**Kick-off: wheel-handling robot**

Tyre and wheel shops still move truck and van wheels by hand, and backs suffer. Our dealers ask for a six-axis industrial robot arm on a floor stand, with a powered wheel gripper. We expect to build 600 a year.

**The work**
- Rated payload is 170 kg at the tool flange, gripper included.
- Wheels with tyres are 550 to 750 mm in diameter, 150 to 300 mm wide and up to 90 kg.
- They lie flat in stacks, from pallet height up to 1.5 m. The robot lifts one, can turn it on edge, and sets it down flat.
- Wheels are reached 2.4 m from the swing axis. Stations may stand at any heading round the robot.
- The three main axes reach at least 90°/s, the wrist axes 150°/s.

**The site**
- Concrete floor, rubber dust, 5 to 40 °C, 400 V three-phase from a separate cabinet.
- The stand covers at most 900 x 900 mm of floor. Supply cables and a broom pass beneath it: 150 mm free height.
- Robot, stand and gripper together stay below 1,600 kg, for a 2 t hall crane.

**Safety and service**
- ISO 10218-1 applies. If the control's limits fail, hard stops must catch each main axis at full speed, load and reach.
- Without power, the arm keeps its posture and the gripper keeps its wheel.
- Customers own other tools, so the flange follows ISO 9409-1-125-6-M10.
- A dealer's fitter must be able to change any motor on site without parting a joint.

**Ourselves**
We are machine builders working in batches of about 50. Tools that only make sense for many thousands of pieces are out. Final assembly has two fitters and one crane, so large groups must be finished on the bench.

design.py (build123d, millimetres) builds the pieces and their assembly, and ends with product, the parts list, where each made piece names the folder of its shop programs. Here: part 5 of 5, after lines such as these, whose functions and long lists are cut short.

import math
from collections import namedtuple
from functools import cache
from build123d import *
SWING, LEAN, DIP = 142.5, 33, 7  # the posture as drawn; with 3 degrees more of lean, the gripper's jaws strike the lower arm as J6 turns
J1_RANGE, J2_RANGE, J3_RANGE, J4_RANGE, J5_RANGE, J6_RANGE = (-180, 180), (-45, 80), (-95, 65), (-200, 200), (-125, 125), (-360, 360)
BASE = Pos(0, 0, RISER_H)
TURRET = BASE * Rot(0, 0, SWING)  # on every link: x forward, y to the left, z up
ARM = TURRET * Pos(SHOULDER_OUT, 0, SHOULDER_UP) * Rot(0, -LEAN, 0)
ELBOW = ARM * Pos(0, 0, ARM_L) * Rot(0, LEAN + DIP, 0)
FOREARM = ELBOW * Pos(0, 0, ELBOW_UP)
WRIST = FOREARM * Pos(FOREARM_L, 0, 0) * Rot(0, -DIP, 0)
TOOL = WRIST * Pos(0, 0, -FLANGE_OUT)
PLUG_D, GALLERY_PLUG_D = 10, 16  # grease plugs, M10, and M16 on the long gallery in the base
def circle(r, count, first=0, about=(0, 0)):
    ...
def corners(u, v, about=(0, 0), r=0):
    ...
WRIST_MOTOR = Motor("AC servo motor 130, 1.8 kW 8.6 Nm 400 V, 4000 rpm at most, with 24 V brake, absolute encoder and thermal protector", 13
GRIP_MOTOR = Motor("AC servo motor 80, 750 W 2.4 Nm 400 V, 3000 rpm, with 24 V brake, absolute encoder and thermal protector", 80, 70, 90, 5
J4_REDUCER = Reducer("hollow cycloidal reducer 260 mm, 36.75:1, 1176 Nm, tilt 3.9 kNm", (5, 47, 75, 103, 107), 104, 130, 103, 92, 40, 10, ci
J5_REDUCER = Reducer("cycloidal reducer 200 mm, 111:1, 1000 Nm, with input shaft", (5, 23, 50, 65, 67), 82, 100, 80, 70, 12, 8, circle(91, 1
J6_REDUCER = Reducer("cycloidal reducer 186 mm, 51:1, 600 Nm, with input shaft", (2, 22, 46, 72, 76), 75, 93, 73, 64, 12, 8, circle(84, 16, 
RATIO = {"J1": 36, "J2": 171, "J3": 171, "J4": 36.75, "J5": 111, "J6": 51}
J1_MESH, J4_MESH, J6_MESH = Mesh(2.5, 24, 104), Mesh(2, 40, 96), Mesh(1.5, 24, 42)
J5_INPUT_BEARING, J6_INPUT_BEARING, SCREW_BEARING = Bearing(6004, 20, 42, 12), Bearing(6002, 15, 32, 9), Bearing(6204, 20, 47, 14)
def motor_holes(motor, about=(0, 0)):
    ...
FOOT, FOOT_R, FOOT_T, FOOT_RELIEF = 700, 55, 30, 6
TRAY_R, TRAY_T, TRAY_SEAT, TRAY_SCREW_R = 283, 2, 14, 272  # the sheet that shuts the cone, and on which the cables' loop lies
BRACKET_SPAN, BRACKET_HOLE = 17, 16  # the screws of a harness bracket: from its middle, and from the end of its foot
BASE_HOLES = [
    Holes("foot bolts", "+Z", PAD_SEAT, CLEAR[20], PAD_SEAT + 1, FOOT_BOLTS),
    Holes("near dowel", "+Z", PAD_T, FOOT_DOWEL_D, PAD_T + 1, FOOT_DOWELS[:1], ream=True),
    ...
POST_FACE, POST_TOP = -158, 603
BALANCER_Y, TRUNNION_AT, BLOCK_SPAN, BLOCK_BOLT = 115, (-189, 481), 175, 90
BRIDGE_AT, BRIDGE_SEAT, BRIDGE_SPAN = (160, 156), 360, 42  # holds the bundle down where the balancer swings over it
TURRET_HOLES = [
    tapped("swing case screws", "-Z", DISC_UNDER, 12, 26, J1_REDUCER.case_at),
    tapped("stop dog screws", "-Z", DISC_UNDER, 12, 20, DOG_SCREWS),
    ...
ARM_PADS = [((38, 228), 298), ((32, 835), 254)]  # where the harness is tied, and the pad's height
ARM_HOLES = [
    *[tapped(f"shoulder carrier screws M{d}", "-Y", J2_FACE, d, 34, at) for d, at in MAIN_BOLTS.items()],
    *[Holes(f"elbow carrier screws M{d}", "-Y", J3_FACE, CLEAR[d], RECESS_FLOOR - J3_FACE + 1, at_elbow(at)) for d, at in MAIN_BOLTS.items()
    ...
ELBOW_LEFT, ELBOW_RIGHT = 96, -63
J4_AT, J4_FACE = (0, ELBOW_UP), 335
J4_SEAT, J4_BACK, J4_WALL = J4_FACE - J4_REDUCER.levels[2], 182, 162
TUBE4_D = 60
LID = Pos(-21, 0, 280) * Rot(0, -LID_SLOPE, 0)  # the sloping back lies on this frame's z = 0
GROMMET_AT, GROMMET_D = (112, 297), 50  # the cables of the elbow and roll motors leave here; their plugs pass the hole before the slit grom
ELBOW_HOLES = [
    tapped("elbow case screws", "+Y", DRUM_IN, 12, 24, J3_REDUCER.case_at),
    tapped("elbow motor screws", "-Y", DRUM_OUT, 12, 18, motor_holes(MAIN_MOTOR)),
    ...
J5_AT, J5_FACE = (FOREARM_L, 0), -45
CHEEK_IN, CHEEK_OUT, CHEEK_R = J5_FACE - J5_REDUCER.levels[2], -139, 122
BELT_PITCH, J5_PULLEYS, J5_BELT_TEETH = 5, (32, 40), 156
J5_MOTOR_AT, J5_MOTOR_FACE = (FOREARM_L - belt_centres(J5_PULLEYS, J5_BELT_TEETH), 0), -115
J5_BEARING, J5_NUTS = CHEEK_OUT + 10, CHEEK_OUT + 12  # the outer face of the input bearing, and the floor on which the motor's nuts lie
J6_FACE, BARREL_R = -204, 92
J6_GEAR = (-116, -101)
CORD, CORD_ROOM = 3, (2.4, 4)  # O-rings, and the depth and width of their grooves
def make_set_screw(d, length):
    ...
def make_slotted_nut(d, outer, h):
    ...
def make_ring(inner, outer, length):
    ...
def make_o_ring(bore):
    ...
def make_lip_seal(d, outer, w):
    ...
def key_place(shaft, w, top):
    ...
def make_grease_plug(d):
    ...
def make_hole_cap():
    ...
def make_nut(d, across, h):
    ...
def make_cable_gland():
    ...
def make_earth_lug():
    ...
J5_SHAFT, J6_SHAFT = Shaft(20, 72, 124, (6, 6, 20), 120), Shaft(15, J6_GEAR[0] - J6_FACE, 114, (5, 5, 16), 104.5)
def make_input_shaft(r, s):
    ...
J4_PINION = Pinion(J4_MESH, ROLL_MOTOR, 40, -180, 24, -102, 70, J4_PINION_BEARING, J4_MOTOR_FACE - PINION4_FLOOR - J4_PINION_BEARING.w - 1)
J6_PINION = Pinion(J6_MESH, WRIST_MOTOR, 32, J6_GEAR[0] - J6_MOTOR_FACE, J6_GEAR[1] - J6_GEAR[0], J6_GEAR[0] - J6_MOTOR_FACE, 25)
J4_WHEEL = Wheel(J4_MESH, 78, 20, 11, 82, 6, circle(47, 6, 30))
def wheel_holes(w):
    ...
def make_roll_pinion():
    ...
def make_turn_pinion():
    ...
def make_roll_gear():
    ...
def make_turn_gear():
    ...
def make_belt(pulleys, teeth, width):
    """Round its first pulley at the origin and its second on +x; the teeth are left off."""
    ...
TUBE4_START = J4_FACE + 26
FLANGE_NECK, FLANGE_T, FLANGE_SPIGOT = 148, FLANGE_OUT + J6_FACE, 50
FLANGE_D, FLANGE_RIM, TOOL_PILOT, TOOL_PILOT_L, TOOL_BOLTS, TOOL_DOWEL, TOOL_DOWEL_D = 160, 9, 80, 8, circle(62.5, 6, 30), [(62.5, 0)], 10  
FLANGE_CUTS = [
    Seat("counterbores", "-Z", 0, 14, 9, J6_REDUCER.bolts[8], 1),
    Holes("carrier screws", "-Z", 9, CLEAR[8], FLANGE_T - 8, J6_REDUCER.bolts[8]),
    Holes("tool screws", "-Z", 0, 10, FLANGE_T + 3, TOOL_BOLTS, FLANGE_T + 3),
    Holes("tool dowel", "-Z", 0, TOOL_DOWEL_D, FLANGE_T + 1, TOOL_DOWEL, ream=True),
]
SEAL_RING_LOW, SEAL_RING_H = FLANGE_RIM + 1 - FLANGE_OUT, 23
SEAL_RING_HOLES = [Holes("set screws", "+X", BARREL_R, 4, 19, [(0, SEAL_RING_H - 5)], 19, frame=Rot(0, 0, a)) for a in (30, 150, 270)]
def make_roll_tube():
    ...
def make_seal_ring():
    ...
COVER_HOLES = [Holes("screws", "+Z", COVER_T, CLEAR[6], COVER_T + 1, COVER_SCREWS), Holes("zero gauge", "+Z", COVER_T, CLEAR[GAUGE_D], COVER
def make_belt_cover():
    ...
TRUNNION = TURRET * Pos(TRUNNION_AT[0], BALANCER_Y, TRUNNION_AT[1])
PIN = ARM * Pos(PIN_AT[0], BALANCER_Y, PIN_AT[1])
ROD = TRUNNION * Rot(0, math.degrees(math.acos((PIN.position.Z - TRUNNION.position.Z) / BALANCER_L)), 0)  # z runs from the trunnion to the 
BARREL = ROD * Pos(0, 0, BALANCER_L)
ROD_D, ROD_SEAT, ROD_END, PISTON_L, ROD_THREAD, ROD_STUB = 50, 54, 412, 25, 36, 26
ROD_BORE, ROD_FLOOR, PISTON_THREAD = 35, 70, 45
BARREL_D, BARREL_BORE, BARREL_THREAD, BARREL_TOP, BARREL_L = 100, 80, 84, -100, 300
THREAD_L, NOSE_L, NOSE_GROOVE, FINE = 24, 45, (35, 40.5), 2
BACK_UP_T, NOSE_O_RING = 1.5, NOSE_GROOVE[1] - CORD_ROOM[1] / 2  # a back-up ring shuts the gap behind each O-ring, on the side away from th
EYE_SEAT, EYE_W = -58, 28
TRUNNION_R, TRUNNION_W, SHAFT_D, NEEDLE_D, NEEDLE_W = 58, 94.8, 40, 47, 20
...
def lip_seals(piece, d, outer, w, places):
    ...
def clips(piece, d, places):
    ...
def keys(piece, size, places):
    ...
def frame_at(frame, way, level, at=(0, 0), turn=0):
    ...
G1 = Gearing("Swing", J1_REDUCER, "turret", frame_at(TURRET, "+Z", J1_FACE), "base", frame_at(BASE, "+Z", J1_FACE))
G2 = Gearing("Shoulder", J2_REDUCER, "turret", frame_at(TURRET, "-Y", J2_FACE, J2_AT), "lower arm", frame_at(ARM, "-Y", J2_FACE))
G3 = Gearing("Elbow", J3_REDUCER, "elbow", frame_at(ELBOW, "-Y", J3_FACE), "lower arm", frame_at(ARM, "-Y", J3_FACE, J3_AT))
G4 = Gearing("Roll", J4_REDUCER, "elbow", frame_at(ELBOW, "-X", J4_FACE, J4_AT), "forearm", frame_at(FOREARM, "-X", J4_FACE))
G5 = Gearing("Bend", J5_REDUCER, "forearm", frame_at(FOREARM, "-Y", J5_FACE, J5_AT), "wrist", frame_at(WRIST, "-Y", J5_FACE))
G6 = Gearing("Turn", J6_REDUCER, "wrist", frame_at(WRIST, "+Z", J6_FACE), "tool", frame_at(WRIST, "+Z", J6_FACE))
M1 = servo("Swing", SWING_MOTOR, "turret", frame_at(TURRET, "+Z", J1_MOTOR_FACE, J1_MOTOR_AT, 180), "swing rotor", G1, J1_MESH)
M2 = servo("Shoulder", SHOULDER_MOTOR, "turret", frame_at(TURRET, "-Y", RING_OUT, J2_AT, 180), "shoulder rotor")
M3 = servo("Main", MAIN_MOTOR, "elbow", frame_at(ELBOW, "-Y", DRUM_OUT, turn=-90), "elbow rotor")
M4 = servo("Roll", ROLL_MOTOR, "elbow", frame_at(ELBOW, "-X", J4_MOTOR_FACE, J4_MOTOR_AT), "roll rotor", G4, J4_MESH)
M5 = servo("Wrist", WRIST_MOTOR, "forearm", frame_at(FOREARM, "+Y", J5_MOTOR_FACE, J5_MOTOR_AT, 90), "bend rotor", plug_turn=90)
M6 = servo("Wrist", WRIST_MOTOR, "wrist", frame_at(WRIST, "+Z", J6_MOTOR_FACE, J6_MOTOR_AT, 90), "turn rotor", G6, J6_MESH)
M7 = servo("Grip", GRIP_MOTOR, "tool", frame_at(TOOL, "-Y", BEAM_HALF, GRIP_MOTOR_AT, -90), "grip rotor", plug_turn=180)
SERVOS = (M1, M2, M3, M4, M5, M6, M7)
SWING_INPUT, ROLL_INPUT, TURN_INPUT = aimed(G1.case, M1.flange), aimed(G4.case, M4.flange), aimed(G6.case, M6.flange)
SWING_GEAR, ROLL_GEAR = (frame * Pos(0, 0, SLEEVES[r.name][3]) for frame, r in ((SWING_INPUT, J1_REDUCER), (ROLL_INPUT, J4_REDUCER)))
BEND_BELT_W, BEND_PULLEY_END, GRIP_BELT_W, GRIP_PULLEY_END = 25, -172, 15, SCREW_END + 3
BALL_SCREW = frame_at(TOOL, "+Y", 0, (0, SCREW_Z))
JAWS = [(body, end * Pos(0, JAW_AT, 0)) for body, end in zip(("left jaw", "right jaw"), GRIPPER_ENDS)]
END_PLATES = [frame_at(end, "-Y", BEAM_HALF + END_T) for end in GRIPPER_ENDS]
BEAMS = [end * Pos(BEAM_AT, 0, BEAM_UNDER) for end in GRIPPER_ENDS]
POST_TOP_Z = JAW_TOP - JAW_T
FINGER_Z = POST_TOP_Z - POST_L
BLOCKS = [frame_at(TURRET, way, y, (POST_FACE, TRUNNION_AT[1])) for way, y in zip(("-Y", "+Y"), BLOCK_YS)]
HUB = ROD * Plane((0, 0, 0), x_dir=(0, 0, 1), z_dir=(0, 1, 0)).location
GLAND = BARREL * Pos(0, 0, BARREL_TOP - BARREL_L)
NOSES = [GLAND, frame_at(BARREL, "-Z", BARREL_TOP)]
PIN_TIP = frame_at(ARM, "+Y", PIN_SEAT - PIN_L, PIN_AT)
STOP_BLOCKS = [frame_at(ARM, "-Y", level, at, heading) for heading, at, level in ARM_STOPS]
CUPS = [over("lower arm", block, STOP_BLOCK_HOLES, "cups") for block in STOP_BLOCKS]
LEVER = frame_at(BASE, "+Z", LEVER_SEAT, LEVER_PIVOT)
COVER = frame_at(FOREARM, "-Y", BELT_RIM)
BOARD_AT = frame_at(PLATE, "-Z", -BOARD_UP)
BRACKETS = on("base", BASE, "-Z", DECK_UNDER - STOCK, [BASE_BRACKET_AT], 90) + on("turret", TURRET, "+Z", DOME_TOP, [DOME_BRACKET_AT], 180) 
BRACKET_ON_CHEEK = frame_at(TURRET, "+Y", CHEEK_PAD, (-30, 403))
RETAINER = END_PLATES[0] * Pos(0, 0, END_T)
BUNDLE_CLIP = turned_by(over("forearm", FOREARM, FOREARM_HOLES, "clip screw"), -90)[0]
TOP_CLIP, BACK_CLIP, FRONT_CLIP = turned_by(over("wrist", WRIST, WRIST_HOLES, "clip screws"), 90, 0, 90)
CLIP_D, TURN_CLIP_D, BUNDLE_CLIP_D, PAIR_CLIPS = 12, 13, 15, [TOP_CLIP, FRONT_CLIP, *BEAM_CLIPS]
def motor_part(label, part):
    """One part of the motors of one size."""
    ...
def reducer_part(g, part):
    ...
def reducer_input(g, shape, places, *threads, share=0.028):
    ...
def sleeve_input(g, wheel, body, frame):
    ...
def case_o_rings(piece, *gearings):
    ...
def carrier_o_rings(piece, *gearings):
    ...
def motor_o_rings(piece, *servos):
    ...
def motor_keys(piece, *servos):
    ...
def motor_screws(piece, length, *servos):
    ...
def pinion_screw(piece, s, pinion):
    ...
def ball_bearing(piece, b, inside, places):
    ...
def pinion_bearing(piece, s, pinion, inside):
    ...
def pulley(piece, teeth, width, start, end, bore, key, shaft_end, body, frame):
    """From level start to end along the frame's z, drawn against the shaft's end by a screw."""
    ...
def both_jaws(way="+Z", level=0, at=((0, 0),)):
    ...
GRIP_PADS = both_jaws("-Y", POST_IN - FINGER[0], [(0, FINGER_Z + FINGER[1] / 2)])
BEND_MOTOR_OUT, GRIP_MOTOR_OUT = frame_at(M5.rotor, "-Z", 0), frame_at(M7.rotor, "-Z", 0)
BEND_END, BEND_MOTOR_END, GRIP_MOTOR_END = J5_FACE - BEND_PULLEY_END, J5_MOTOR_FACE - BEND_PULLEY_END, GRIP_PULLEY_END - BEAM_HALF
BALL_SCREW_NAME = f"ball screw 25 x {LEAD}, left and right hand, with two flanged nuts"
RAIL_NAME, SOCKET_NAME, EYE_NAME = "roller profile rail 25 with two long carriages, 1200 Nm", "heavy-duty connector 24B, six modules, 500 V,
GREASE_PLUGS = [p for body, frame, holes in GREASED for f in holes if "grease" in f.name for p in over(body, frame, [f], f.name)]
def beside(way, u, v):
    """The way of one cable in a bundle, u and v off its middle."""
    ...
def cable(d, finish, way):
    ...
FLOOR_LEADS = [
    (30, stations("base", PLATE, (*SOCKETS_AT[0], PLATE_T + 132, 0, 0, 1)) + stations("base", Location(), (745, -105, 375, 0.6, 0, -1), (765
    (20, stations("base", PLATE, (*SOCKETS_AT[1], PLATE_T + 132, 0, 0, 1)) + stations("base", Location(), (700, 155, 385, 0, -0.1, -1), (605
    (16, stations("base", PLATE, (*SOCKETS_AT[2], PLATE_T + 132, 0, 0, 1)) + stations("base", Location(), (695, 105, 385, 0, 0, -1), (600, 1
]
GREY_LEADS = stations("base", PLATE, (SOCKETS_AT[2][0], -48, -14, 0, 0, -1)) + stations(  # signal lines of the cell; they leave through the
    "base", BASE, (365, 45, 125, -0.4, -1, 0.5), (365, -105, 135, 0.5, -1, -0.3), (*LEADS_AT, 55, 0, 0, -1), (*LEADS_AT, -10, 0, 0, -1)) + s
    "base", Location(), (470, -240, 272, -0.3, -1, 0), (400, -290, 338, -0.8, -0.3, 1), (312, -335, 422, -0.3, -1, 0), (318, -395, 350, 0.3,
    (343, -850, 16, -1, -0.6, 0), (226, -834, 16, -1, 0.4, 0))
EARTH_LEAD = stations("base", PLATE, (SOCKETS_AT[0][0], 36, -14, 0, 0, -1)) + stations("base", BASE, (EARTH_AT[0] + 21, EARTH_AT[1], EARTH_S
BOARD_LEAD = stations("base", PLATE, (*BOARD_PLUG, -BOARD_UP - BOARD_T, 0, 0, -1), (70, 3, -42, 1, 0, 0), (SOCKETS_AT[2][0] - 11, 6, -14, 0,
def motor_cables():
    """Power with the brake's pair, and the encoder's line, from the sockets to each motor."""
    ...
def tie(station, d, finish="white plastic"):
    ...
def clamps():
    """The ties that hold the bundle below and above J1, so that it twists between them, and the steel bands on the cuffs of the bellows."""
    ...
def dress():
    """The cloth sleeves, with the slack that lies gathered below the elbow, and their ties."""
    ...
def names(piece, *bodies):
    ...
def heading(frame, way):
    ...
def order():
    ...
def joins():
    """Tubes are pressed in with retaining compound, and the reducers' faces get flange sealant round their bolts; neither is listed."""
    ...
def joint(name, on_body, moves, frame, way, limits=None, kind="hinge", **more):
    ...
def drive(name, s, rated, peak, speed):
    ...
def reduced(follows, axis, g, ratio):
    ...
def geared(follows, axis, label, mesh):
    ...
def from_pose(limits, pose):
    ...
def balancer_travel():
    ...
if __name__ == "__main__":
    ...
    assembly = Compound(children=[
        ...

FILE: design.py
        *screws("Stop block screw", 12, 90, [p for block in STOP_BLOCKS for p in over("lower arm", block, STOP_BLOCK_CUTS, "screws")]),  # Stop block screw
        *put("Long crush cup", made(MILD, "blackened steel"), make_long_crush_cup(), CUPS[0]),  # Long crush cup
        *put("Short crush cup", made(MILD, "blackened steel"), make_short_crush_cup(), CUPS[1]),  # Short crush cup
        *screws("Crush cup screw", 8, 12, [p for cups in CUPS for cup in cups for p in on(*cup, "+Z", CUP_FLOOR)]),  # Crush cup screw
        *put("Stop buffer", soft(f"polyurethane plug buffer {CUP_D} x {BUFFER_T}, 90 Shore A, for tube {CUP_D} x {CUP_WALL}", "TPU"), make_buffer(CUP_D, BUFFER_T, CUP_D - 2 * CUP_WALL + 0.5, 10),
             [p for cups, length in zip(CUPS, CUP_LENGTHS) for cup in cups for p in on(*cup, "+Z", length)]),  # Stop buffer
        # balancer
        *put("Bearing block", made(IRON, ORANGE), make_bearing_block(), [("turret", block) for block in BLOCKS]),  # Bearing block
        *screws("Bearing block screw", 16, 55, over("turret", TURRET, TURRET_HOLES, "bearing block screws", -BLOCK_SEAT), ORANGE),  # Bearing block screw
        *put("Trunnion shaft", made(SHAFT_STEEL, "steel"), make_trunnion_shaft(), on("turret", TURRET, "+Y", BALANCER_Y - SHAFT_L / 2, [TRUNNION_AT])),  # Trunnion shaft
        *screws("Trunnion shaft screw", 6, 30, [p for block in BLOCKS for p in over("turret", block, BLOCK_CUTS, "shaft screws")], ORANGE),  # Trunnion shaft screw
        *put("Trunnion", made(C45, ORANGE, thread(ROD_THREAD, ROD_SEAT, ROD_SEAT - 30, way="X")), make_trunnion(), on("balancer rod", HUB)),  # Trunnion
        *put("Needle bearing", bought("drawn cup needle bearing HK4020"), make_ring(SHAFT_D, NEEDLE_D + CUP_OVERSIZE, NEEDLE_W), [p for way, side in (("+Z", 1), ("-Z", -1)) for p in on("balancer rod", HUB, way, side * (TRUNNION_W / 2 - NEEDLE_W - 1))]),  # Needle bearing
        *put("Thrust bearing", bought("axial needle bearing AXK4060 with two washers"), make_ring(SHAFT_D + 0.1, 60, THRUST_T), [p for block in BLOCKS for p in on("turret", block, "-Z", -BLOCK_W / 2, [(TRUNNION_AT[0] - POST_FACE, 0)])]),  # Thrust bearing
        *put("Balancer rod", made(SHAFT_STEEL, "chrome", thread(ROD_THREAD, ROD_SEAT - 4, ROD_SEAT - ROD_STUB, male=True), thread(PISTON_THREAD, ROD_END + 4, ROD_END + PISTON_L - 1, male=True)), make_balancer_rod(), on("balancer rod", ROD)),  # Balancer rod
        *put("Balancer piston", made("phosphor bronze", "bronze", thread(PISTON_THREAD, 0, PISTON_L)), make_balancer_piston(), on("balancer rod", ROD, "+Z", ROD_END)),  # Balancer piston
        *put("Balancer barrel", made(C45, BLACK, thread(BARREL_THREAD, 0, THREAD_L + 1), thread(BARREL_THREAD, BARREL_L, BARREL_L - THREAD_L - 1)), make_balancer_barrel(), on("balancer barrel", GLAND)),  # Balancer barrel
        *put("Balancer cap", made(C45, BLACK, thread(BARREL_THREAD, BARREL_TOP - 4, BARREL_TOP - THREAD_L, male=True)), make_balancer_cap(), on("balancer barrel", BARREL)),  # Balancer cap
        *put("Balancer gland", made(C45, BLACK, thread(BARREL_THREAD, 4, THREAD_L, male=True)), make_balancer_gland(), on("balancer barrel", GLAND)),  # Balancer gland
        *put("Gland bush", bought("wrapped composite bush 50 x 55 x 30", "bronze"), make_ring(ROD_D + 0.06, 55, BUSH_L), on("balancer barrel", GLAND, "+Z", -GLAND_LIP)),  # Gland bush
        *put("Rod seal", soft("rod seal 50 x 60 x 8, polyurethane u-cup, 400 bar", "TPU"), make_lip_seal(ROD_D, 60, 8), [p for low, _ in ROD_SEALS for p in on("balancer barrel", GLAND, "+Z", low)]),  # Rod seal
        *put("Barrel O-ring", soft(f"O-ring 75 x {CORD}, NBR, 90 Shore A"), make_o_ring(75), [p for nose in NOSES for p in on("balancer barrel", nose, "+Z", NOSE_O_RING)]),  # Barrel O-ring
        *put("Back-up ring", soft(f"endless back-up ring 75.2 x {BARREL_BORE} x {BACK_UP_T}, hard polyurethane, 500 bar", "TPU"), make_ring(75.2, BARREL_BORE, BACK_UP_T),
             [p for nose in NOSES for p in on("balancer barrel", nose, "+Z", NOSE_GROOVE[0])]),  # Back-up ring
        *put("Valve seal", bought("bonded seal M10, 10.7 x 16 x 1.5, nitrile, 400 bar", "zinc steel"), make_ring(10.7, 16, VALVE_SEAL_T), [p for port in CAP_PORTS for p in over("balancer barrel", BARREL, CAP_HOLES, port)]),  # Valve seal
        *put("Filling valve", bought("nitrogen filling valve M10 with check valve and cap, 400 bar", "brass", thread(10, 0, -12, male=True)), make_filling_valve(), over("balancer barrel", BARREL, CAP_HOLES, "filling valve", VALVE_SEAL_T)),  # Filling valve
        *put("Pressure gauge", bought("miniature pressure gauge 25 mm, 400 bar, back entry M10", "steel", thread(10, 0, -12, male=True)), make_pressure_gauge(), over("balancer barrel", BARREL, CAP_HOLES, "pressure gauge", VALVE_SEAL_T)),  # Pressure gauge
        *put("Burst plug", bought("burst disc plug M10, 300 bar", "brass", thread(10, 0, -12, male=True)), make_burst_plug(), over("balancer barrel", BARREL, CAP_HOLES, "burst disc", VALVE_SEAL_T)),  # Burst plug
        *put("Eye bearing ring", bought(EYE_NAME), make_eye_bearing_ring(), on("balancer barrel", BARREL, "+Y")),  # Eye bearing ring
        *put("Eye bearing ball", bought(EYE_NAME), make_eye_bearing_ball(), on("lower arm", PIN, "+Y")),  # Eye bearing ball
        *put("Bellows", soft("rod bellows 50 to 100 mm, 12 folds, with breather", "rubber CR"), make_bellows(), on("balancer rod", ROD)),  # Bellows
        *put("Balancer pin", made(TOUGH, "blackened steel"), make_balancer_pin(), on("lower arm", PIN_TIP)),  # Balancer pin
        *screws("Balancer pin screw", 6, 20, over("lower arm", ARM, ARM_HOLES, "pin screws", 8)),  # Balancer pin screw
        *put("Short spacer", made(C45, "blackened steel"), make_short_spacer(), on("lower arm", PIN, "-Y", -EYE_W / 2)),  # Short spacer
        *put("Long spacer", made(C45, "blackened steel"), make_long_spacer(), on("lower arm", PIN, "+Y", EYE_W / 2)),  # Long spacer
        # J4
        *reducer_part(G4, "case"),  # Roll reducer case
        *reducer_part(G4, "carrier"),  # Roll reducer carrier
        *reducer_part(G4, "bearing"),  # Roll reducer bearing
        *reducer_part(G4, "seal"),  # Roll reducer seal
        *reducer_part(G4, "input bearing"),  # Roll reducer input bearing
        *sleeve_input(G4, J4_WHEEL, "roll gear", ROLL_INPUT),  # Roll reducer input
        *case_o_rings("Roll case O-ring", G4),  # Roll case O-ring
        *carrier_o_rings("Roll carrier O-ring", G4),  # Roll carrier O-ring
        *screws("Roll case screw", 10, 45, on("elbow", G4.case, "-Z", J4_REDUCER.levels[1], J4_REDUCER.case_at), ORANGE),  # Roll case screw
        *screws("Roll carrier screw", 10, 130, on("forearm", G4.carrier, "+Z", J4_REDUCER.levels[4], J4_REDUCER.bolts[10])),  # Roll carrier screw
        *put("Roll gear", made(GEAR_STEEL, "steel"), make_roll_gear(), on("roll gear", ROLL_GEAR)),  # Roll gear
        *screws("Roll gear screw", 6, 20, over("roll gear", ROLL_GEAR, wheel_holes(J4_WHEEL), "screws")),  # Roll gear screw
        *put("Roll pinion", made(GEAR_STEEL, "steel"), make_roll_pinion(), on("roll rotor", M4.rotor)),  # Roll pinion
        *pinion_screw("Roll pinion screw", M4, J4_PINION),  # Roll pinion screw
        *pinion_bearing("Roll pinion bearing outer ring", M4, J4_PINION, False),  # Roll pinion bearing outer ring
        *pinion_bearing("Roll pinion bearing inner ring", M4, J4_PINION, True),  # Roll pinion bearing inner ring
        *put("Roll tube", made(C45, "steel"), make_roll_tube(), on("forearm", FOREARM, "-X", TUBE4_START)),  # Roll tube
        *lip_seals("Roll tube seal", TUBE4_D, TUBE4_D + 20, 8, on("elbow", ELBOW, "+X", J4_BACK - 9, [J4_AT])),  # Roll tube seal
        *motor_part("Roll", "housing"),  # Roll motor housing
        *motor_part("Roll", "stator"),  # Roll motor stator
        *motor_part("Roll", "rotor"),  # Roll motor rotor
        *motor_part("Roll", "bearing"),  # Roll motor bearing
        *motor_part("Roll", "brake"),  # Roll motor brake
        *motor_part("Roll", "encoder"),  # Roll motor encoder
        *motor_part("Roll", "power plug"),  # Roll motor power plug
        *motor_part("Roll", "encoder plug"),  # Roll motor encoder plug
        *motor_keys("Roll motor key", M4),  # Roll motor key
        # J5 and J6
        *reducer_part(G5, "case"),  # Bend reducer case
        *reducer_part(G5, "carrier"),  # Bend reducer carrier
        *reducer_part(G5, "bearing"),  # Bend reducer bearing
        *reducer_part(G5, "seal"),  # Bend reducer seal
        *reducer_input(G5, make_input_shaft(J5_REDUCER, J5_SHAFT), on("bend shaft", G5.case), thread(6, J5_SHAFT.end, J5_SHAFT.end - 17)),  # Bend reducer input
        *case_o_rings("Bend case O-ring", G5),  # Bend case O-ring
        *carrier_o_rings("Bend carrier O-ring", G5),  # Bend carrier O-ring
        *washer_screws("Bend case screw", 8, 60, on("forearm", G5.case, "+Z", J5_FACE - CHEEK_OUT, J5_REDUCER.case_at)),  # Bend case screw
        *screws("Bend carrier screw", 10, 80, on("wrist", G5.carrier, "+Z", J5_REDUCER.levels[4], J5_REDUCER.bolts[10])),  # Bend carrier screw
        *lip_seals("Bend shaft seal", J5_SHAFT.d, 35, 7, on("forearm", FOREARM, "+Y", CHEEK_OUT + 0.5, [J5_AT])),  # Bend shaft seal
        *ball_bearing("Bend bearing outer ring", J5_INPUT_BEARING, False, on("forearm", FOREARM, "+Y", J5_BEARING, [J5_AT])),  # Bend bearing outer ring
        *ball_bearing("Bend bearing inner ring", J5_INPUT_BEARING, True, on("bend shaft", FOREARM, "+Y", J5_BEARING, [J5_AT])),  # Bend bearing inner ring
        *keys("Bend shaft key", J5_SHAFT.key, on("bend shaft", G5.case * key_place(J5_SHAFT.d, 6, J5_SHAFT.key_top))),  # Bend shaft key
        *pulley("Bend pulley", J5_PULLEYS[1], BEND_BELT_W, J5_FACE - CHEEK_OUT + 1, BEND_END, J5_SHAFT.d, 6, J5_SHAFT.end, "bend shaft", G5.case),  # Bend pulley
        *pulley("Bend motor pulley", J5_PULLEYS[0], BEND_BELT_W, 7, BEND_MOTOR_END, WRIST_MOTOR.shaft, 6, WRIST_MOTOR.shaft_l, "bend rotor", BEND_MOTOR_OUT),  # Bend motor pulley
        *screws("Bend motor pulley screw", 6, 30, on("bend rotor", BEND_MOTOR_OUT, "+Z", BEND_MOTOR_END)),  # Bend motor pulley screw
        *screws("Pulley screw", 6, 16, on("bend shaft", G5.case, "+Z", BEND_END) + on("ball screw", BALL_SCREW, "+Z", GRIP_PULLEY_END)),  # Pulley screw
        *put("Bend belt", soft(f"timing belt HTD {J5_BELT_TEETH * BELT_PITCH}-5M-{BEND_BELT_W}", "rubber CR"), make_belt(J5_PULLEYS, J5_BELT_TEETH, BEND_BELT_W), on("forearm", FOREARM, "-Y", BEND_PULLEY_END + BEND_BELT_W + 2.5, [J5_MOTOR_AT])),  # Bend belt
        *put("Belt cover", made(ALLOY, ORANGE), make_belt_cover(), on("forearm", COVER)),  # Belt cover
        *screws("Belt cover screw", 6, 16, over("forearm", COVER, COVER_HOLES, "screws")),  # Belt cover screw
        *reducer_part(G6, "case"),  # Turn reducer case
        *reducer_part(G6, "carrier"),  # Turn reducer carrier
        *reducer_part(G6, "bearing"),  # Turn reducer bearing
        *reducer_part(G6, "seal"),  # Turn reducer seal
        *reducer_input(G6, make_input_shaft(J6_REDUCER, J6_SHAFT), on("turn shaft", TURN_INPUT)),  # Turn reducer input
        *case_o_rings("Turn case O-ring", G6),  # Turn case O-ring
        *carrier_o_rings("Turn carrier O-ring", G6),  # Turn carrier O-ring
        *screws("Turn case screw", 8, 40, on("wrist", G6.case, "-Z", J6_REDUCER.levels[1], J6_REDUCER.case_at), ORANGE),  # Turn case screw
        *screws("Tool flange screw", 8, 25, over("tool", TOOL, FLANGE_CUTS, "carrier screws")),  # Tool flange screw
        *put("Turn gear", made(GEAR_STEEL, "steel"), make_turn_gear(), on("turn shaft", TURN_INPUT, "+Z", J6_SHAFT.shoulder)),  # Turn gear
        *keys("Turn shaft key", J6_SHAFT.key, on("turn shaft", TURN_INPUT * key_place(J6_SHAFT.d, 5, J6_SHAFT.key_top))),  # Turn shaft key
        *ball_bearing("Turn bearing outer ring", J6_INPUT_BEARING, False, on("wrist", WRIST, "+Z", J6_GEAR[1] + 2)),  # Turn bearing outer ring
        *ball_bearing("Turn bearing inner ring", J6_INPUT_BEARING, True, on("turn shaft", WRIST, "+Z", J6_GEAR[1] + 2)),  # Turn bearing inner ring
        *put("Turn pinion", made(GEAR_STEEL, "steel"), make_turn_pinion(), on("turn rotor", M6.rotor)),  # Turn pinion
        *pinion_screw("Turn pinion screw", M6, J6_PINION),  # Turn pinion screw
        *put("Seal ring", made(C45, ORANGE), make_seal_ring(), on("wrist", WRIST, "+Z", SEAL_RING_LOW)),  # Seal ring
        *put("Seal ring screw", bought("ISO4026 M4x16", "blackened steel"), make_set_screw(4, 16), over("wrist", WRIST * Pos(0, 0, SEAL_RING_LOW), SEAL_RING_HOLES, "set screws", J6_REDUCER.nose + 16 - BARREL_R)),  # Seal ring screw
        *lip_seals("Tool flange seal", FLANGE_NECK, 168, 8, on("wrist", WRIST, "-Z", SEAL_RING_LOW + 8)),  # Tool flange seal
        *motor_part("Wrist", "housing"),  # Wrist motor housing
        *motor_part("Wrist", "stator"),  # Wrist motor stator
        *motor_part("Wrist", "rotor"),  # Wrist motor rotor
        *motor_part("Wrist", "bearing"),  # Wrist motor bearing
        *motor_part("Wrist", "brake"),  # Wrist motor brake
        *motor_part("Wrist", "encoder"),  # Wrist motor encoder
        *motor_part("Wrist", "power plug"),  # Wrist motor power plug
        *motor_part("Wrist", "encoder plug"),  # Wrist motor encoder plug
        *motor_screws("Wrist motor screw", 25, M4, M6),  # Wrist motor screw
        *motor_screws("Bend motor screw", 35, M5),  # Bend motor screw
        *flange_nuts("Bend motor nut", 8, on("forearm", FOREARM, "-Y", J5_NUTS, motor_holes(WRIST_MOTOR, J5_MOTOR_AT))),  # Bend motor nut
        *motor_o_rings("Wrist motor O-ring", M4, M6),  # Wrist motor O-ring
        *motor_keys("Wrist motor key", M5, M6, M7),  # Wrist motor key
        # plugs, harness and connector box
        *put("Grease plug", bought("hexagon socket plug M10 x 10, coated with sealant", "brass", thread(PLUG_D, 1, -9, male=True)), make_grease_plug(PLUG_D), GREASE_PLUGS),  # Grease plug
        *put("Gallery plug", bought("hexagon socket plug M16 x 10, coated with sealant", "brass", thread(GALLERY_PLUG_D, 1, -9, male=True)), make_grease_plug(GALLERY_PLUG_D), over("base", BASE, BASE_HOLES, "outlet gallery")),  # Gallery plug
        *put("Hole cap", bought("screw plug M16 x 12", "black plastic", thread(16, 0, -12, male=True), material="PA6"), make_hole_cap(),
             over("turret", TURRET, TURRET_HOLES, "lifting holes") + over("lower arm", ARM, ARM_HOLES, "lifting holes") + over("lower arm", PIN_TIP, PIN_HOLES, "puller thread")),  # Hole cap
        *put("Turret bracket", made(MILD, BLACK), make_turret_bracket(), on("turret", BRACKET_ON_CHEEK)),  # Turret bracket
        *screws("Turret bracket screw", 8, 16, over("turret", TURRET, TURRET_HOLES, "harness bracket screws", TURRET_BRACKET.t), "zinc steel"),  # Turret bracket screw
        *put("Harness saddle", made(MILD, BLACK), make_harness_saddle(), [("lower arm", frame_at(ARM, "+Y", level, at, -90) * Pos(-46, 0, 0)) for at, level in ARM_PADS]),  # Harness saddle
        *put("Harness bracket", made(MILD, BLACK), make_harness_bracket(), BRACKETS),  # Harness bracket
        *put("Bundle bridge", made(MILD, BLACK), make_bundle_bridge(), on("turret", TURRET * Pos(-BRIDGE_L / 2, 0, 0), "+Z", BRIDGE_SEAT, [BRIDGE_AT])),  # Bundle bridge

        *screws("Harness screw", 6, 10, over("lower arm", ARM, ARM_HOLES, "harness clamp screws", SADDLE.t) + [p for body, at in BRACKETS for p in on(body, at, "+Z", BRACKET.t, [(BRACKET_HOLE, -BRACKET_SPAN), (BRACKET_HOLE, BRACKET_SPAN)])]
                + over("turret", TURRET, TURRET_HOLES, "bridge screws", BRIDGE.t) + [p for clip in (BUNDLE_CLIP, BACK_CLIP, *PAIR_CLIPS) for p in on(*clip, "+Z", 2)], "zinc steel"),  # Harness screw
        *clips("Cable clip", CLIP_D, PAIR_CLIPS),  # Cable clip
        *clips("Turn cable clip", TURN_CLIP_D, [BACK_CLIP]),  # Turn cable clip
        *clips("Bundle clip", BUNDLE_CLIP_D, [BUNDLE_CLIP]),  # Bundle clip
        *put("Earth lug", bought("bare ring terminal 10 mm2, M8", "tin", material="copper"), make_earth_lug(), over("base", BASE, BASE_HOLES, "inner earth screw")),  # Earth lug
        *put("Box floor", made(MILD, ORANGE), make_box_floor(), on("base", BASE, "+Z", FOOT_RELIEF - FLOOR_T)),  # Box floor
        *screws("Box floor screw", 5, 10, over("base", BASE, BASE_HOLES, "floor screws", FLOOR_T), "zinc steel"),  # Box floor screw
        *put("Loop tray", made(MILD, ORANGE), make_loop_tray(), on("base", BASE, "+Z", TRAY_SEAT - TRAY_T)),  # Loop tray
        *screws("Loop tray screw", 5, 10, over("base", BASE, BASE_HOLES, "tray screws", TRAY_T), "zinc steel"),  # Loop tray screw
        *put("Cable gland", bought("brass cable gland M50 x 1.5, with an insert for three 13 mm cables", "nickel", thread(50, 0, -10, male=True), material="brass", grams=300), make_cable_gland(), on("base", BASE, "+Z", FOOT_RELIEF, [LEADS_AT])),  # Cable gland
        *put("Gland nut", bought("brass locknut M50 x 1.5", "nickel", thread(50, 0, 5), material="brass"), make_nut(50, 60, 5), on("base", BASE, "-Z", FOOT_RELIEF - FLOOR_T, [LEADS_AT])),  # Gland nut
        *put("Elbow lid", made(MILD, GREY), make_elbow_lid(), on("elbow", ELBOW * LID)),  # Elbow lid
        *screws("Elbow lid screw", 5, 12, over("elbow", ELBOW, ELBOW_HOLES, "lid screws", LID_T)),  # Elbow lid screw
        *put("Grommet", soft(f"slit push-in cable sleeve {GROMMET_D} x 30"), make_grommet(), on("elbow", ELBOW, "-Y", ELBOW_RIGHT, [GROMMET_AT])),  # Grommet
        *put("Connector plate", made(MILD, ORANGE), make_connector_plate(), on("base", PLATE)),  # Connector plate
        *put("Plate gasket", made("rubber NBR", RUBBER), make_plate_gasket(), on("base", PLATE, "+Z", -GASKET_T)),  # Plate gasket
        *screws("Connector plate screw", 6, 16, over("base", PLATE, PLATE_HOLES, "screws"), ORANGE),  # Connector plate screw
        *put("Socket", bought(SOCKET_NAME, "aluminium", grams=450), make_socket(), on("base", PLATE, "+Z", PLATE_T, SOCKETS_AT)),  # Socket
        *put("Hood", bought(SOCKET_NAME, GREY, grams=700), make_hood(), on("base", PLATE, "+Z", PLATE_T, SOCKETS_AT)),  # Hood
        *screws("Socket screw", 4, 8, over("base", PLATE, PLATE_HOLES, "sockets", 4), "zinc steel"),  # Socket screw
        *put("Battery board", made("FR4", "green plastic"), make_battery_board(), on("base", BOARD_AT)),  # Battery board
        *put("Board spacer", bought("hexagon standoff M3 x 12", "brass", thread(3, 0, BOARD_UP)), make_board_spacer(), on("base", PLATE, "-Z", 0, BOARD_SCREWS)),  # Board spacer
        *screws("Board screw", 3, 8, on("base", BOARD_AT, "+Z", BOARD_T, BOARD_SCREWS) + over("base", PLATE, PLATE_HOLES, "board's spacers"), "zinc steel"),  # Board screw
        # gripper
        *put("Gripper adapter", made(ALLOY, "aluminium"), make_gripper_adapter(), on("tool", TOOL)),  # Gripper adapter
        *washer_screws("Adapter screw", 10, 25, on("tool", TOOL, "-Z", 12 - ADAPTER_T, TOOL_BOLTS)),  # Adapter screw
        *dowels("Tool dowel", TOOL_DOWEL_D, 20, on("tool", TOOL, "+Z", -10, TOOL_DOWEL)),  # Tool dowel
        *put("Gripper beam", made(ALLOY, CREAM), make_gripper_beam(), [("tool", beam) for beam in BEAMS]),  # Gripper beam
        *washer_screws("Beam screw", 10, 45, on("tool", TOOL, at=ADAPTER_SCREWS)),  # Beam screw
        *dowels("Gripper dowel", *GRIPPER_DOWEL, [p for beam in BEAMS for holes in ("adapter dowels", "end plate dowels") for p in over("tool", beam, BEAM_HOLES, holes, -GRIPPER_DOWEL[1] / 2)]),  # Gripper dowel
        *put("Rail", bought(RAIL_NAME), make_rail(), [p for beam in BEAMS for p in on("tool", beam, "-Z")]),  # Rail
        *put("Carriage", bought(RAIL_NAME, "steel", *[thread(6, CARRIAGE_H, CARRIAGE_H - 12, p) for p in corners(17.5, 25)], grams=650), make_carriage(), both_jaws("-Z", BEAM_UNDER, [(-BEAM_AT, 0), (BEAM_AT, 0)])),  # Carriage
        *screws("Rail screw", 6, 25, [p for beam in BEAMS for p in over("tool", beam, BEAM_HOLES, "rail screws", RAIL_H - 9)]),  # Rail screw
        *put("Jaw bumper", made(ACETAL, "#c0281e plastic"), make_jaw_bumper(), [p for beam in BEAMS for p in over("tool", beam, BEAM_HOLES, "bumper screws")]),  # Jaw bumper
        *screws("Bumper screw", 6, 25, [p for beam in BEAMS for p in over("tool", beam, BEAM_HOLES, "bumper screws", RAIL_H - 9)]),  # Bumper screw
        *put("Drive end plate", made(ALLOY, CREAM), make_drive_end_plate(), on("tool", END_PLATES[0])),  # Drive end plate
        *put("Idle end plate", made(ALLOY, CREAM), make_idle_end_plate(), on("tool", END_PLATES[1])),  # Idle end plate
        *washer_screws("End plate screw", 10, 45, [p for plate in END_PLATES for p in on("tool", plate, "-Z", 0, END_SCREWS)]),  # End plate screw
        *put("Ball screw", bought(BALL_SCREW_NAME, "steel", thread(6, SCREW_END, SCREW_END - 17), thread(20, LOCK_NUT_AT - 2, LOCK_NUT_AT + 7, male=True, pitch=1)), make_ball_screw(), on("ball screw", BALL_SCREW)),  # Ball screw
        *put("Ball nut", bought(BALL_SCREW_NAME), make_ball_nut(), both_jaws("-Y", NUT_AT - NUT_BLOCK_T / 2, [(0, SCREW_Z)])),  # Ball nut
        *ball_bearing("Screw bearing outer ring", SCREW_BEARING, False, [p for plate in END_PLATES for p in on("tool", plate, "-Z", END_T, [(0, SCREW_Z)])]),  # Screw bearing outer ring
        *ball_bearing("Screw bearing inner ring", SCREW_BEARING, True, [p for plate in END_PLATES for p in on("ball screw", plate, "-Z", END_T, [(0, SCREW_Z)])]),  # Screw bearing inner ring
        *put("Bearing retainer", made(MILD, "zinc steel"), make_bearing_retainer(), on("tool", RETAINER)),  # Bearing retainer
        *screws("Retainer screw", 5, 16, over("tool", RETAINER, RETAINER_HOLES, "screws"), "zinc steel"),  # Retainer screw
        *put("Lock spacer", bought(f"ground spacer ring 20 x 28 x {LOCK_SPACER}"), make_ring(20.1, 28, LOCK_SPACER), on("ball screw", BALL_SCREW, "+Z", LOCK_NUT_AT - LOCK_SPACER)),  # Lock spacer
        *put("Lock nut", bought("self-locking slotted nut M20 x 1, size KM4", "steel", thread(20, 0, LOCK_NUT, pitch=1)), make_slotted_nut(20, 32, LOCK_NUT), on("ball screw", BALL_SCREW, "+Z", LOCK_NUT_AT)),  # Lock nut
        *keys("Ball screw key", (5, 5, 20), on("ball screw", BALL_SCREW * key_place(17, 5, SCREW_END - 4))),  # Ball screw key
        *pulley("Grip pulley", GRIP_PULLEYS[1], GRIP_BELT_W, BEAM_HALF + END_T + 8, GRIP_PULLEY_END, 17, 5, SCREW_END, "ball screw", BALL_SCREW),  # Grip pulley
        *pulley("Grip motor pulley", GRIP_PULLEYS[0], GRIP_BELT_W, END_T + 1, GRIP_MOTOR_END, GRIP_MOTOR.shaft, 6, GRIP_MOTOR.shaft_l, "grip rotor", GRIP_MOTOR_OUT),  # Grip motor pulley
        *screws("Grip motor pulley screw", 6, 20, on("grip rotor", GRIP_MOTOR_OUT, "+Z", GRIP_MOTOR_END)),  # Grip motor pulley screw
        *put("Grip belt", soft(f"timing belt HTD {GRIP_BELT_TEETH * BELT_PITCH}-5M-{GRIP_BELT_W}", "rubber CR"), make_belt(GRIP_PULLEYS, GRIP_BELT_TEETH, GRIP_BELT_W), on("tool", TOOL, "+Y", GRIP_PULLEY_END - GRIP_BELT_W - 2.5, [GRIP_MOTOR_AT], 90)),  # Grip belt
        *put("Grip belt cover", made(MILD, CREAM), make_grip_belt_cover(), on("tool", END_PLATES[0], "-Z", 0, [GRIP_COVER_AT])),  # Grip belt cover
        *screws("Grip cover screw", 5, 12, over("tool", END_PLATES[0], DRIVE_CUTS, "cover screws", GRIP_COVER_T)),  # Grip cover screw
        *motor_part("Grip", "housing"),  # Grip motor housing
        *motor_part("Grip", "stator"),  # Grip motor stator
        *motor_part("Grip", "rotor"),  # Grip motor rotor
        *motor_part("Grip", "bearing"),  # Grip motor bearing
        *motor_part("Grip", "brake"),  # Grip motor brake
        *motor_part("Grip", "encoder"),  # Grip motor encoder
        *motor_part("Grip", "power plug"),  # Grip motor power plug
        *motor_part("Grip", "encoder plug"),  # Grip motor encoder plug
        *motor_screws("Grip motor screw", 35, M7),  # Grip motor screw
        *flange_nuts("Grip motor nut", 5, on("tool", END_PLATES[0], "-Z", 0, motor_holes(GRIP_MOTOR, GRIP_MOTOR_AT))),  # Grip motor nut
        *put("Jaw plate", made(ALLOY, CREAM), make_jaw_plate(), both_jaws("+Z", POST_TOP_Z)),  # Jaw plate
        *screws("Carriage screw", 6, 25, both_jaws("-Z", POST_TOP_Z, CARRIAGE_SCREWS), "zinc steel"),  # Carriage screw
        *put("Nut block", made(ALLOY, CREAM), make_nut_block(), both_jaws("-Y", NUT_AT + NUT_BLOCK_T / 2, [(0, SCREW_Z)])),  # Nut block
        *screws("Nut block screw", 8, 30, both_jaws("-Z", POST_TOP_Z, NUT_BLOCK_SCREWS), "zinc steel"),  # Nut block screw
        *screws("Ball nut screw", 6, 20, both_jaws("-Y", NUT_AT - NUT_BLOCK_T / 2 - 10, [(x, SCREW_Z + z) for x, z in NUT_SCREWS])),  # Ball nut screw
        *put("Jaw post", made(ALLOY, CREAM), make_jaw_post(), both_jaws("+Z", POST_TOP_Z)),  # Jaw post
        *washer_screws("Post screw", 10, 40, both_jaws("+Z", JAW_TOP, POST_SCREWS)),  # Post screw
        *put("Jaw finger", made(ALLOY, CREAM), make_jaw_finger(), both_jaws("+Z", FINGER_Z, [(0, POST_IN)])),  # Jaw finger
        *screws("Finger screw", 8, 55, both_jaws("+Y", POST_OUT - POST_RECESS, [(x, POST_TOP_Z + z) for x, z in FINGER_SCREWS]), "zinc steel"),  # Finger screw
        *put("Grip pad", made(ALLOY, "aluminium"), make_grip_pad(), GRIP_PADS),  # Grip pad
        *screws("Grip pad screw", 5, 16, [p for body, pad in GRIP_PADS for p in over(body, pad, GRIP_PAD_HOLES, "screws")], "zinc steel"),  # Grip pad screw
        *put("Jaw strap", made(MILD, CREAM), make_jaw_strap(), both_jaws("+Z", FINGER_Z - STRAP_T)),  # Jaw strap
        *put("Pad keeper", made(MILD, CREAM), make_pad_keeper(), both_jaws("+Z", FINGER_Z + FINGER[1])),  # Pad keeper
        *screws("Strap screw", 5, 16, both_jaws("-Z", FINGER_Z - STRAP_T, STRAP_SCREWS) + both_jaws("+Z", FINGER_Z + FINGER[1] + STRAP_T, STRAP_SCREWS[2:]), "zinc steel"),  # Strap screw
    ])

    product = {
        "name": "Six-axis handling robot, 170 kg, with riser and wheel gripper",
        "yearly": 600,
        "pieces": PIECES,
        "bodies": {body: [c.name for c in COPIES if c.body == body] for body in dict.fromkeys(c.body for c in COPIES)},
        "joins": joins(),
        "joints": [
            joint("J1", "base", "turret", G1.case, "+Z", from_pose(J1_RANGE, SWING - 180)),
            joint("J2", "turret", "lower arm", ARM, "+Y", from_pose(J2_RANGE, -LEAN)),
            joint("J3", "lower arm", "elbow", G3.case, "-Z", from_pose(J3_RANGE, LEAN + DIP)),
            joint("J4", "elbow", "forearm", G4.case, "-Z", J4_RANGE),
            joint("J5", "forearm", "wrist", G5.case, "-Z", from_pose(J5_RANGE, 90 - DIP)),
            joint("J6", "wrist", "tool", G6.case, "+Z", J6_RANGE),
            joint("swing gear", "turret", "swing gear", SWING_GEAR, "+Z"),
            joint("roll gear", "elbow", "roll gear", ROLL_GEAR, "+Z"),
            joint("bend shaft", "forearm", "bend shaft", G5.case * Pos(0, 0, J5_FACE - CHEEK_OUT), "+Z"),
            joint("turn shaft", "wrist", "turn shaft", G6.case * Pos(0, 0, J6_SHAFT.end), "+Z"),
            *[joint(s.rotor_body, s.body, s.rotor_body, s.flange, "+Z") for s in SERVOS],
            joint("stop lever", "base", "stop lever", LEVER, "+Z", (-LEVER_SWING, LEVER_SWING)),
            joint("balancer swing", "turret", "balancer rod", TRUNNION, "+Y", (-3, 26)),
            joint("balancer stroke", "balancer rod", "balancer barrel", GLAND, "+Z", balancer_travel(), "slide"),
            joint("ball screw", "tool", "ball screw", BALL_SCREW, "+Z"),
            joint("grip", "tool", "left jaw", JAWS[0][1] * Pos(BEAM_AT, 0, BEAM_UNDER), "-Y", (-JAW_OPEN, JAW_SHUT), "slide"),
            joint("right jaw", "tool", "right jaw", JAWS[1][1] * Pos(BEAM_AT, 0, BEAM_UNDER), "-Y", (-JAW_OPEN, JAW_SHUT), "slide"),
        ],
        "loops": [{"between": ["balancer barrel", "lower arm"], "at": list(PIN.position), "axis": heading(PIN, "+Y")}],
        "couples": [
            reduced("swing gear", "J1", G1, -RATIO["J1"]),
            geared("swing rotor", "swing gear", "Swing", J1_MESH),
            reduced("shoulder rotor", "J2", G2, -RATIO["J2"]),
            reduced("elbow rotor", "J3", G3, RATIO["J3"]),
            reduced("roll gear", "J4", G4, -RATIO["J4"]),
            geared("roll rotor", "roll gear", "Roll", J4_MESH),
            reduced("bend shaft", "J5", G5, -RATIO["J5"]),
            {"follows": "bend rotor", "drive": "bend shaft", "between": ["Bend motor pulley-1", "Bend pulley-1"], "belt": "Bend belt-1"},
            reduced("turn shaft", "J6", G6, RATIO["J6"]),
            geared("turn rotor", "turn shaft", "Turn", J6_MESH),
            {"follows": "ball screw", "drive": "grip", "ratio": 360 / LEAD, "between": ["Ball screw-1", "Ball nut-1"], "unit": True},
            {"follows": "right jaw", "drive": "ball screw", "ratio": LEAD / 360, "between": ["Ball nut-2", "Ball screw-1"], "unit": True},
            {"follows": "grip rotor", "drive": "ball screw", "between": ["Grip motor pulley-1", "Grip pulley-1"], "belt": "Grip belt-1"},
        ],
        "followers": [{"joint": "stop lever", "between": ["Stop lever-1", "Stop dog-1"], "pushed": True}],
        "springs": [{"copy": "Bellows-1", "from": ["balancer rod", list((ROD * Pos(0, 0, BELLOWS_START)).position)], "to": ["balancer barrel", list(GLAND.position)]}],
        # Rated: the motor's torque times the ratio times 0.8 (0.82 on J2 and J3), and no more than the reducer's rating.
        # With 170 kg on the flange, the gripper's 65 among them, J2 has up to 10.3 kNm to hold. The balancer leaves the drive 5.1 kNm at most in front of the robot,
        # and 5.9 kNm with the arm stretched out backward over the shoulder: both within its rating.
        # The main bearings of J2 allow 15 kNm of tilt: the balancer's thrust brings up to 8.6, warm and after a fast move, and the peak torque of J1 6.0 more.
        # The load held level tilts the bearings of J4 with 2.8 kNm of the 3.9 that they allow; the controller limits the acceleration of J2 and J3 to the rest.
        # Pressed on with 3.5 kN, the ribbed pads hold the wheel of 105 kg three times over (friction 0.5), and the brake keeps the grip without power. Tipped on edge by J4, the wheel stands in the V of the lower pad.
        "drives": [drive("J1", M1, 3100, 7800, 115), drive("J2", M2, 6700, 16500, 105), drive("J3", M3, 4900, 12250, 105), drive("J4", M4, 1000, 2900, 200),
                   drive("J5", M5, 950, 2400, 170), drive("J6", M6, 600, 1500, 260), drive("grip", M7, 3500, 7000, 80)],
        "tools": [{"on": "Tool flange-1", "at": list(TOOL.position), "payload_kg": 170}],
        # Every rail comes from the controller's cabinet, which holds the fuses, the seven servo drivers, the contactors and the stop button; the stop, or the gate of the fence round the robot, cuts the drivers and lets the brakes fall.
        # First power socket, 70 A contacts, 400 V three-phase, a driver and a cable for each motor: J1 16 A (40 peak) and J3 20 A (50, for 3 s) on 4 x 4 mm2; J2 26 A (65, for 3 s) on 4 x 6.
        # Second power socket, 40 A contacts: J4 9 A (25) on 4 x 2.5; J5 and J6 6.5 A (17) on 4 x 1.5; the gripper 2.2 A (4.5) on 4 x 1. Each motor's thermal protector reports through its encoder.
        # Earth: from the first socket's frame to its own screw in the base, and by the fourth core of each cable to every motor and its link. The screw on the foot takes the site's bonding. Both sit on bare milled iron, without thread locker.
        # Both power sockets, 24 V 6 A in all: seven spring-applied brakes, each on an output of its own and a pair in its motor's cable.
        # Encoder socket, 5 V 1.5 A: seven absolute encoders, each on a serial input and a 6 mm cable of its own.
        # Battery board, 3.6 V under 1 mA: two cells, each behind its own resistor and diode, keep the encoders' turn counts while the 5 V is off. Its lead runs to the encoder socket.
        # There is no fan and no other sensor; the controller watches the holding current of J2, and stops the robot if the balancer loses gas.
        # J6 itself turns 360 degrees each way; the 1 m loop of the gripper's cables allows 180, to which the controller is set while this gripper is on
        "cables": [*motor_cables(), cable(5, RUBBER, BOARD_LEAD), cable(5, "#7fae2a plastic", EARTH_LEAD), *clamps(), *dress(), *[cable(d, RUBBER, way) for d, way in FLOOR_LEADS],
                   *[cable(13, "#8d8a84 plastic", beside(GREY_LEADS, *lane)) for lane in circle(8, 3)], *[tie(GREY_LEADS[k], 29) for k in (7, 9, 10)]],
        "order": order(),
        "show": [
            {"move": {"J1": 60, "J2": 50, "J3": -35, "J5": -15, "J6": 110}, "seconds": 1.2},
            {"move": {"grip": 109}, "seconds": 1.4},
            {"move": {"J1": -20, "J2": 25, "J3": -32, "J5": 7, "J6": 0}, "seconds": 1.1},
            {"move": {"J1": -125, "J4": 90}, "seconds": 1.4},
            {"move": {"J5": -70}, "seconds": 0.7},
            {"move": {"J1": 0, "J2": 0, "J3": 0, "J4": 0, "J5": 0, "grip": 0}, "seconds": 1.6},
        ],
        "stands": False,
        "mounted": names("Anchor") + names("Riser sole"),
        "spec": {
            "grams": 1305000,
            "volts": 400,
            "mates": [["Tool flange-1", "PCD 125"]],
            "loads": [{"on": "Tool flange-1", "newtons": 1670, "way": [0, 0, -1], "at": list(TOOL.position)}, {"joint": "grip", "newtons": 3500}, {"in": "Balancer barrel-1", "bar": 216}],
        },
    }
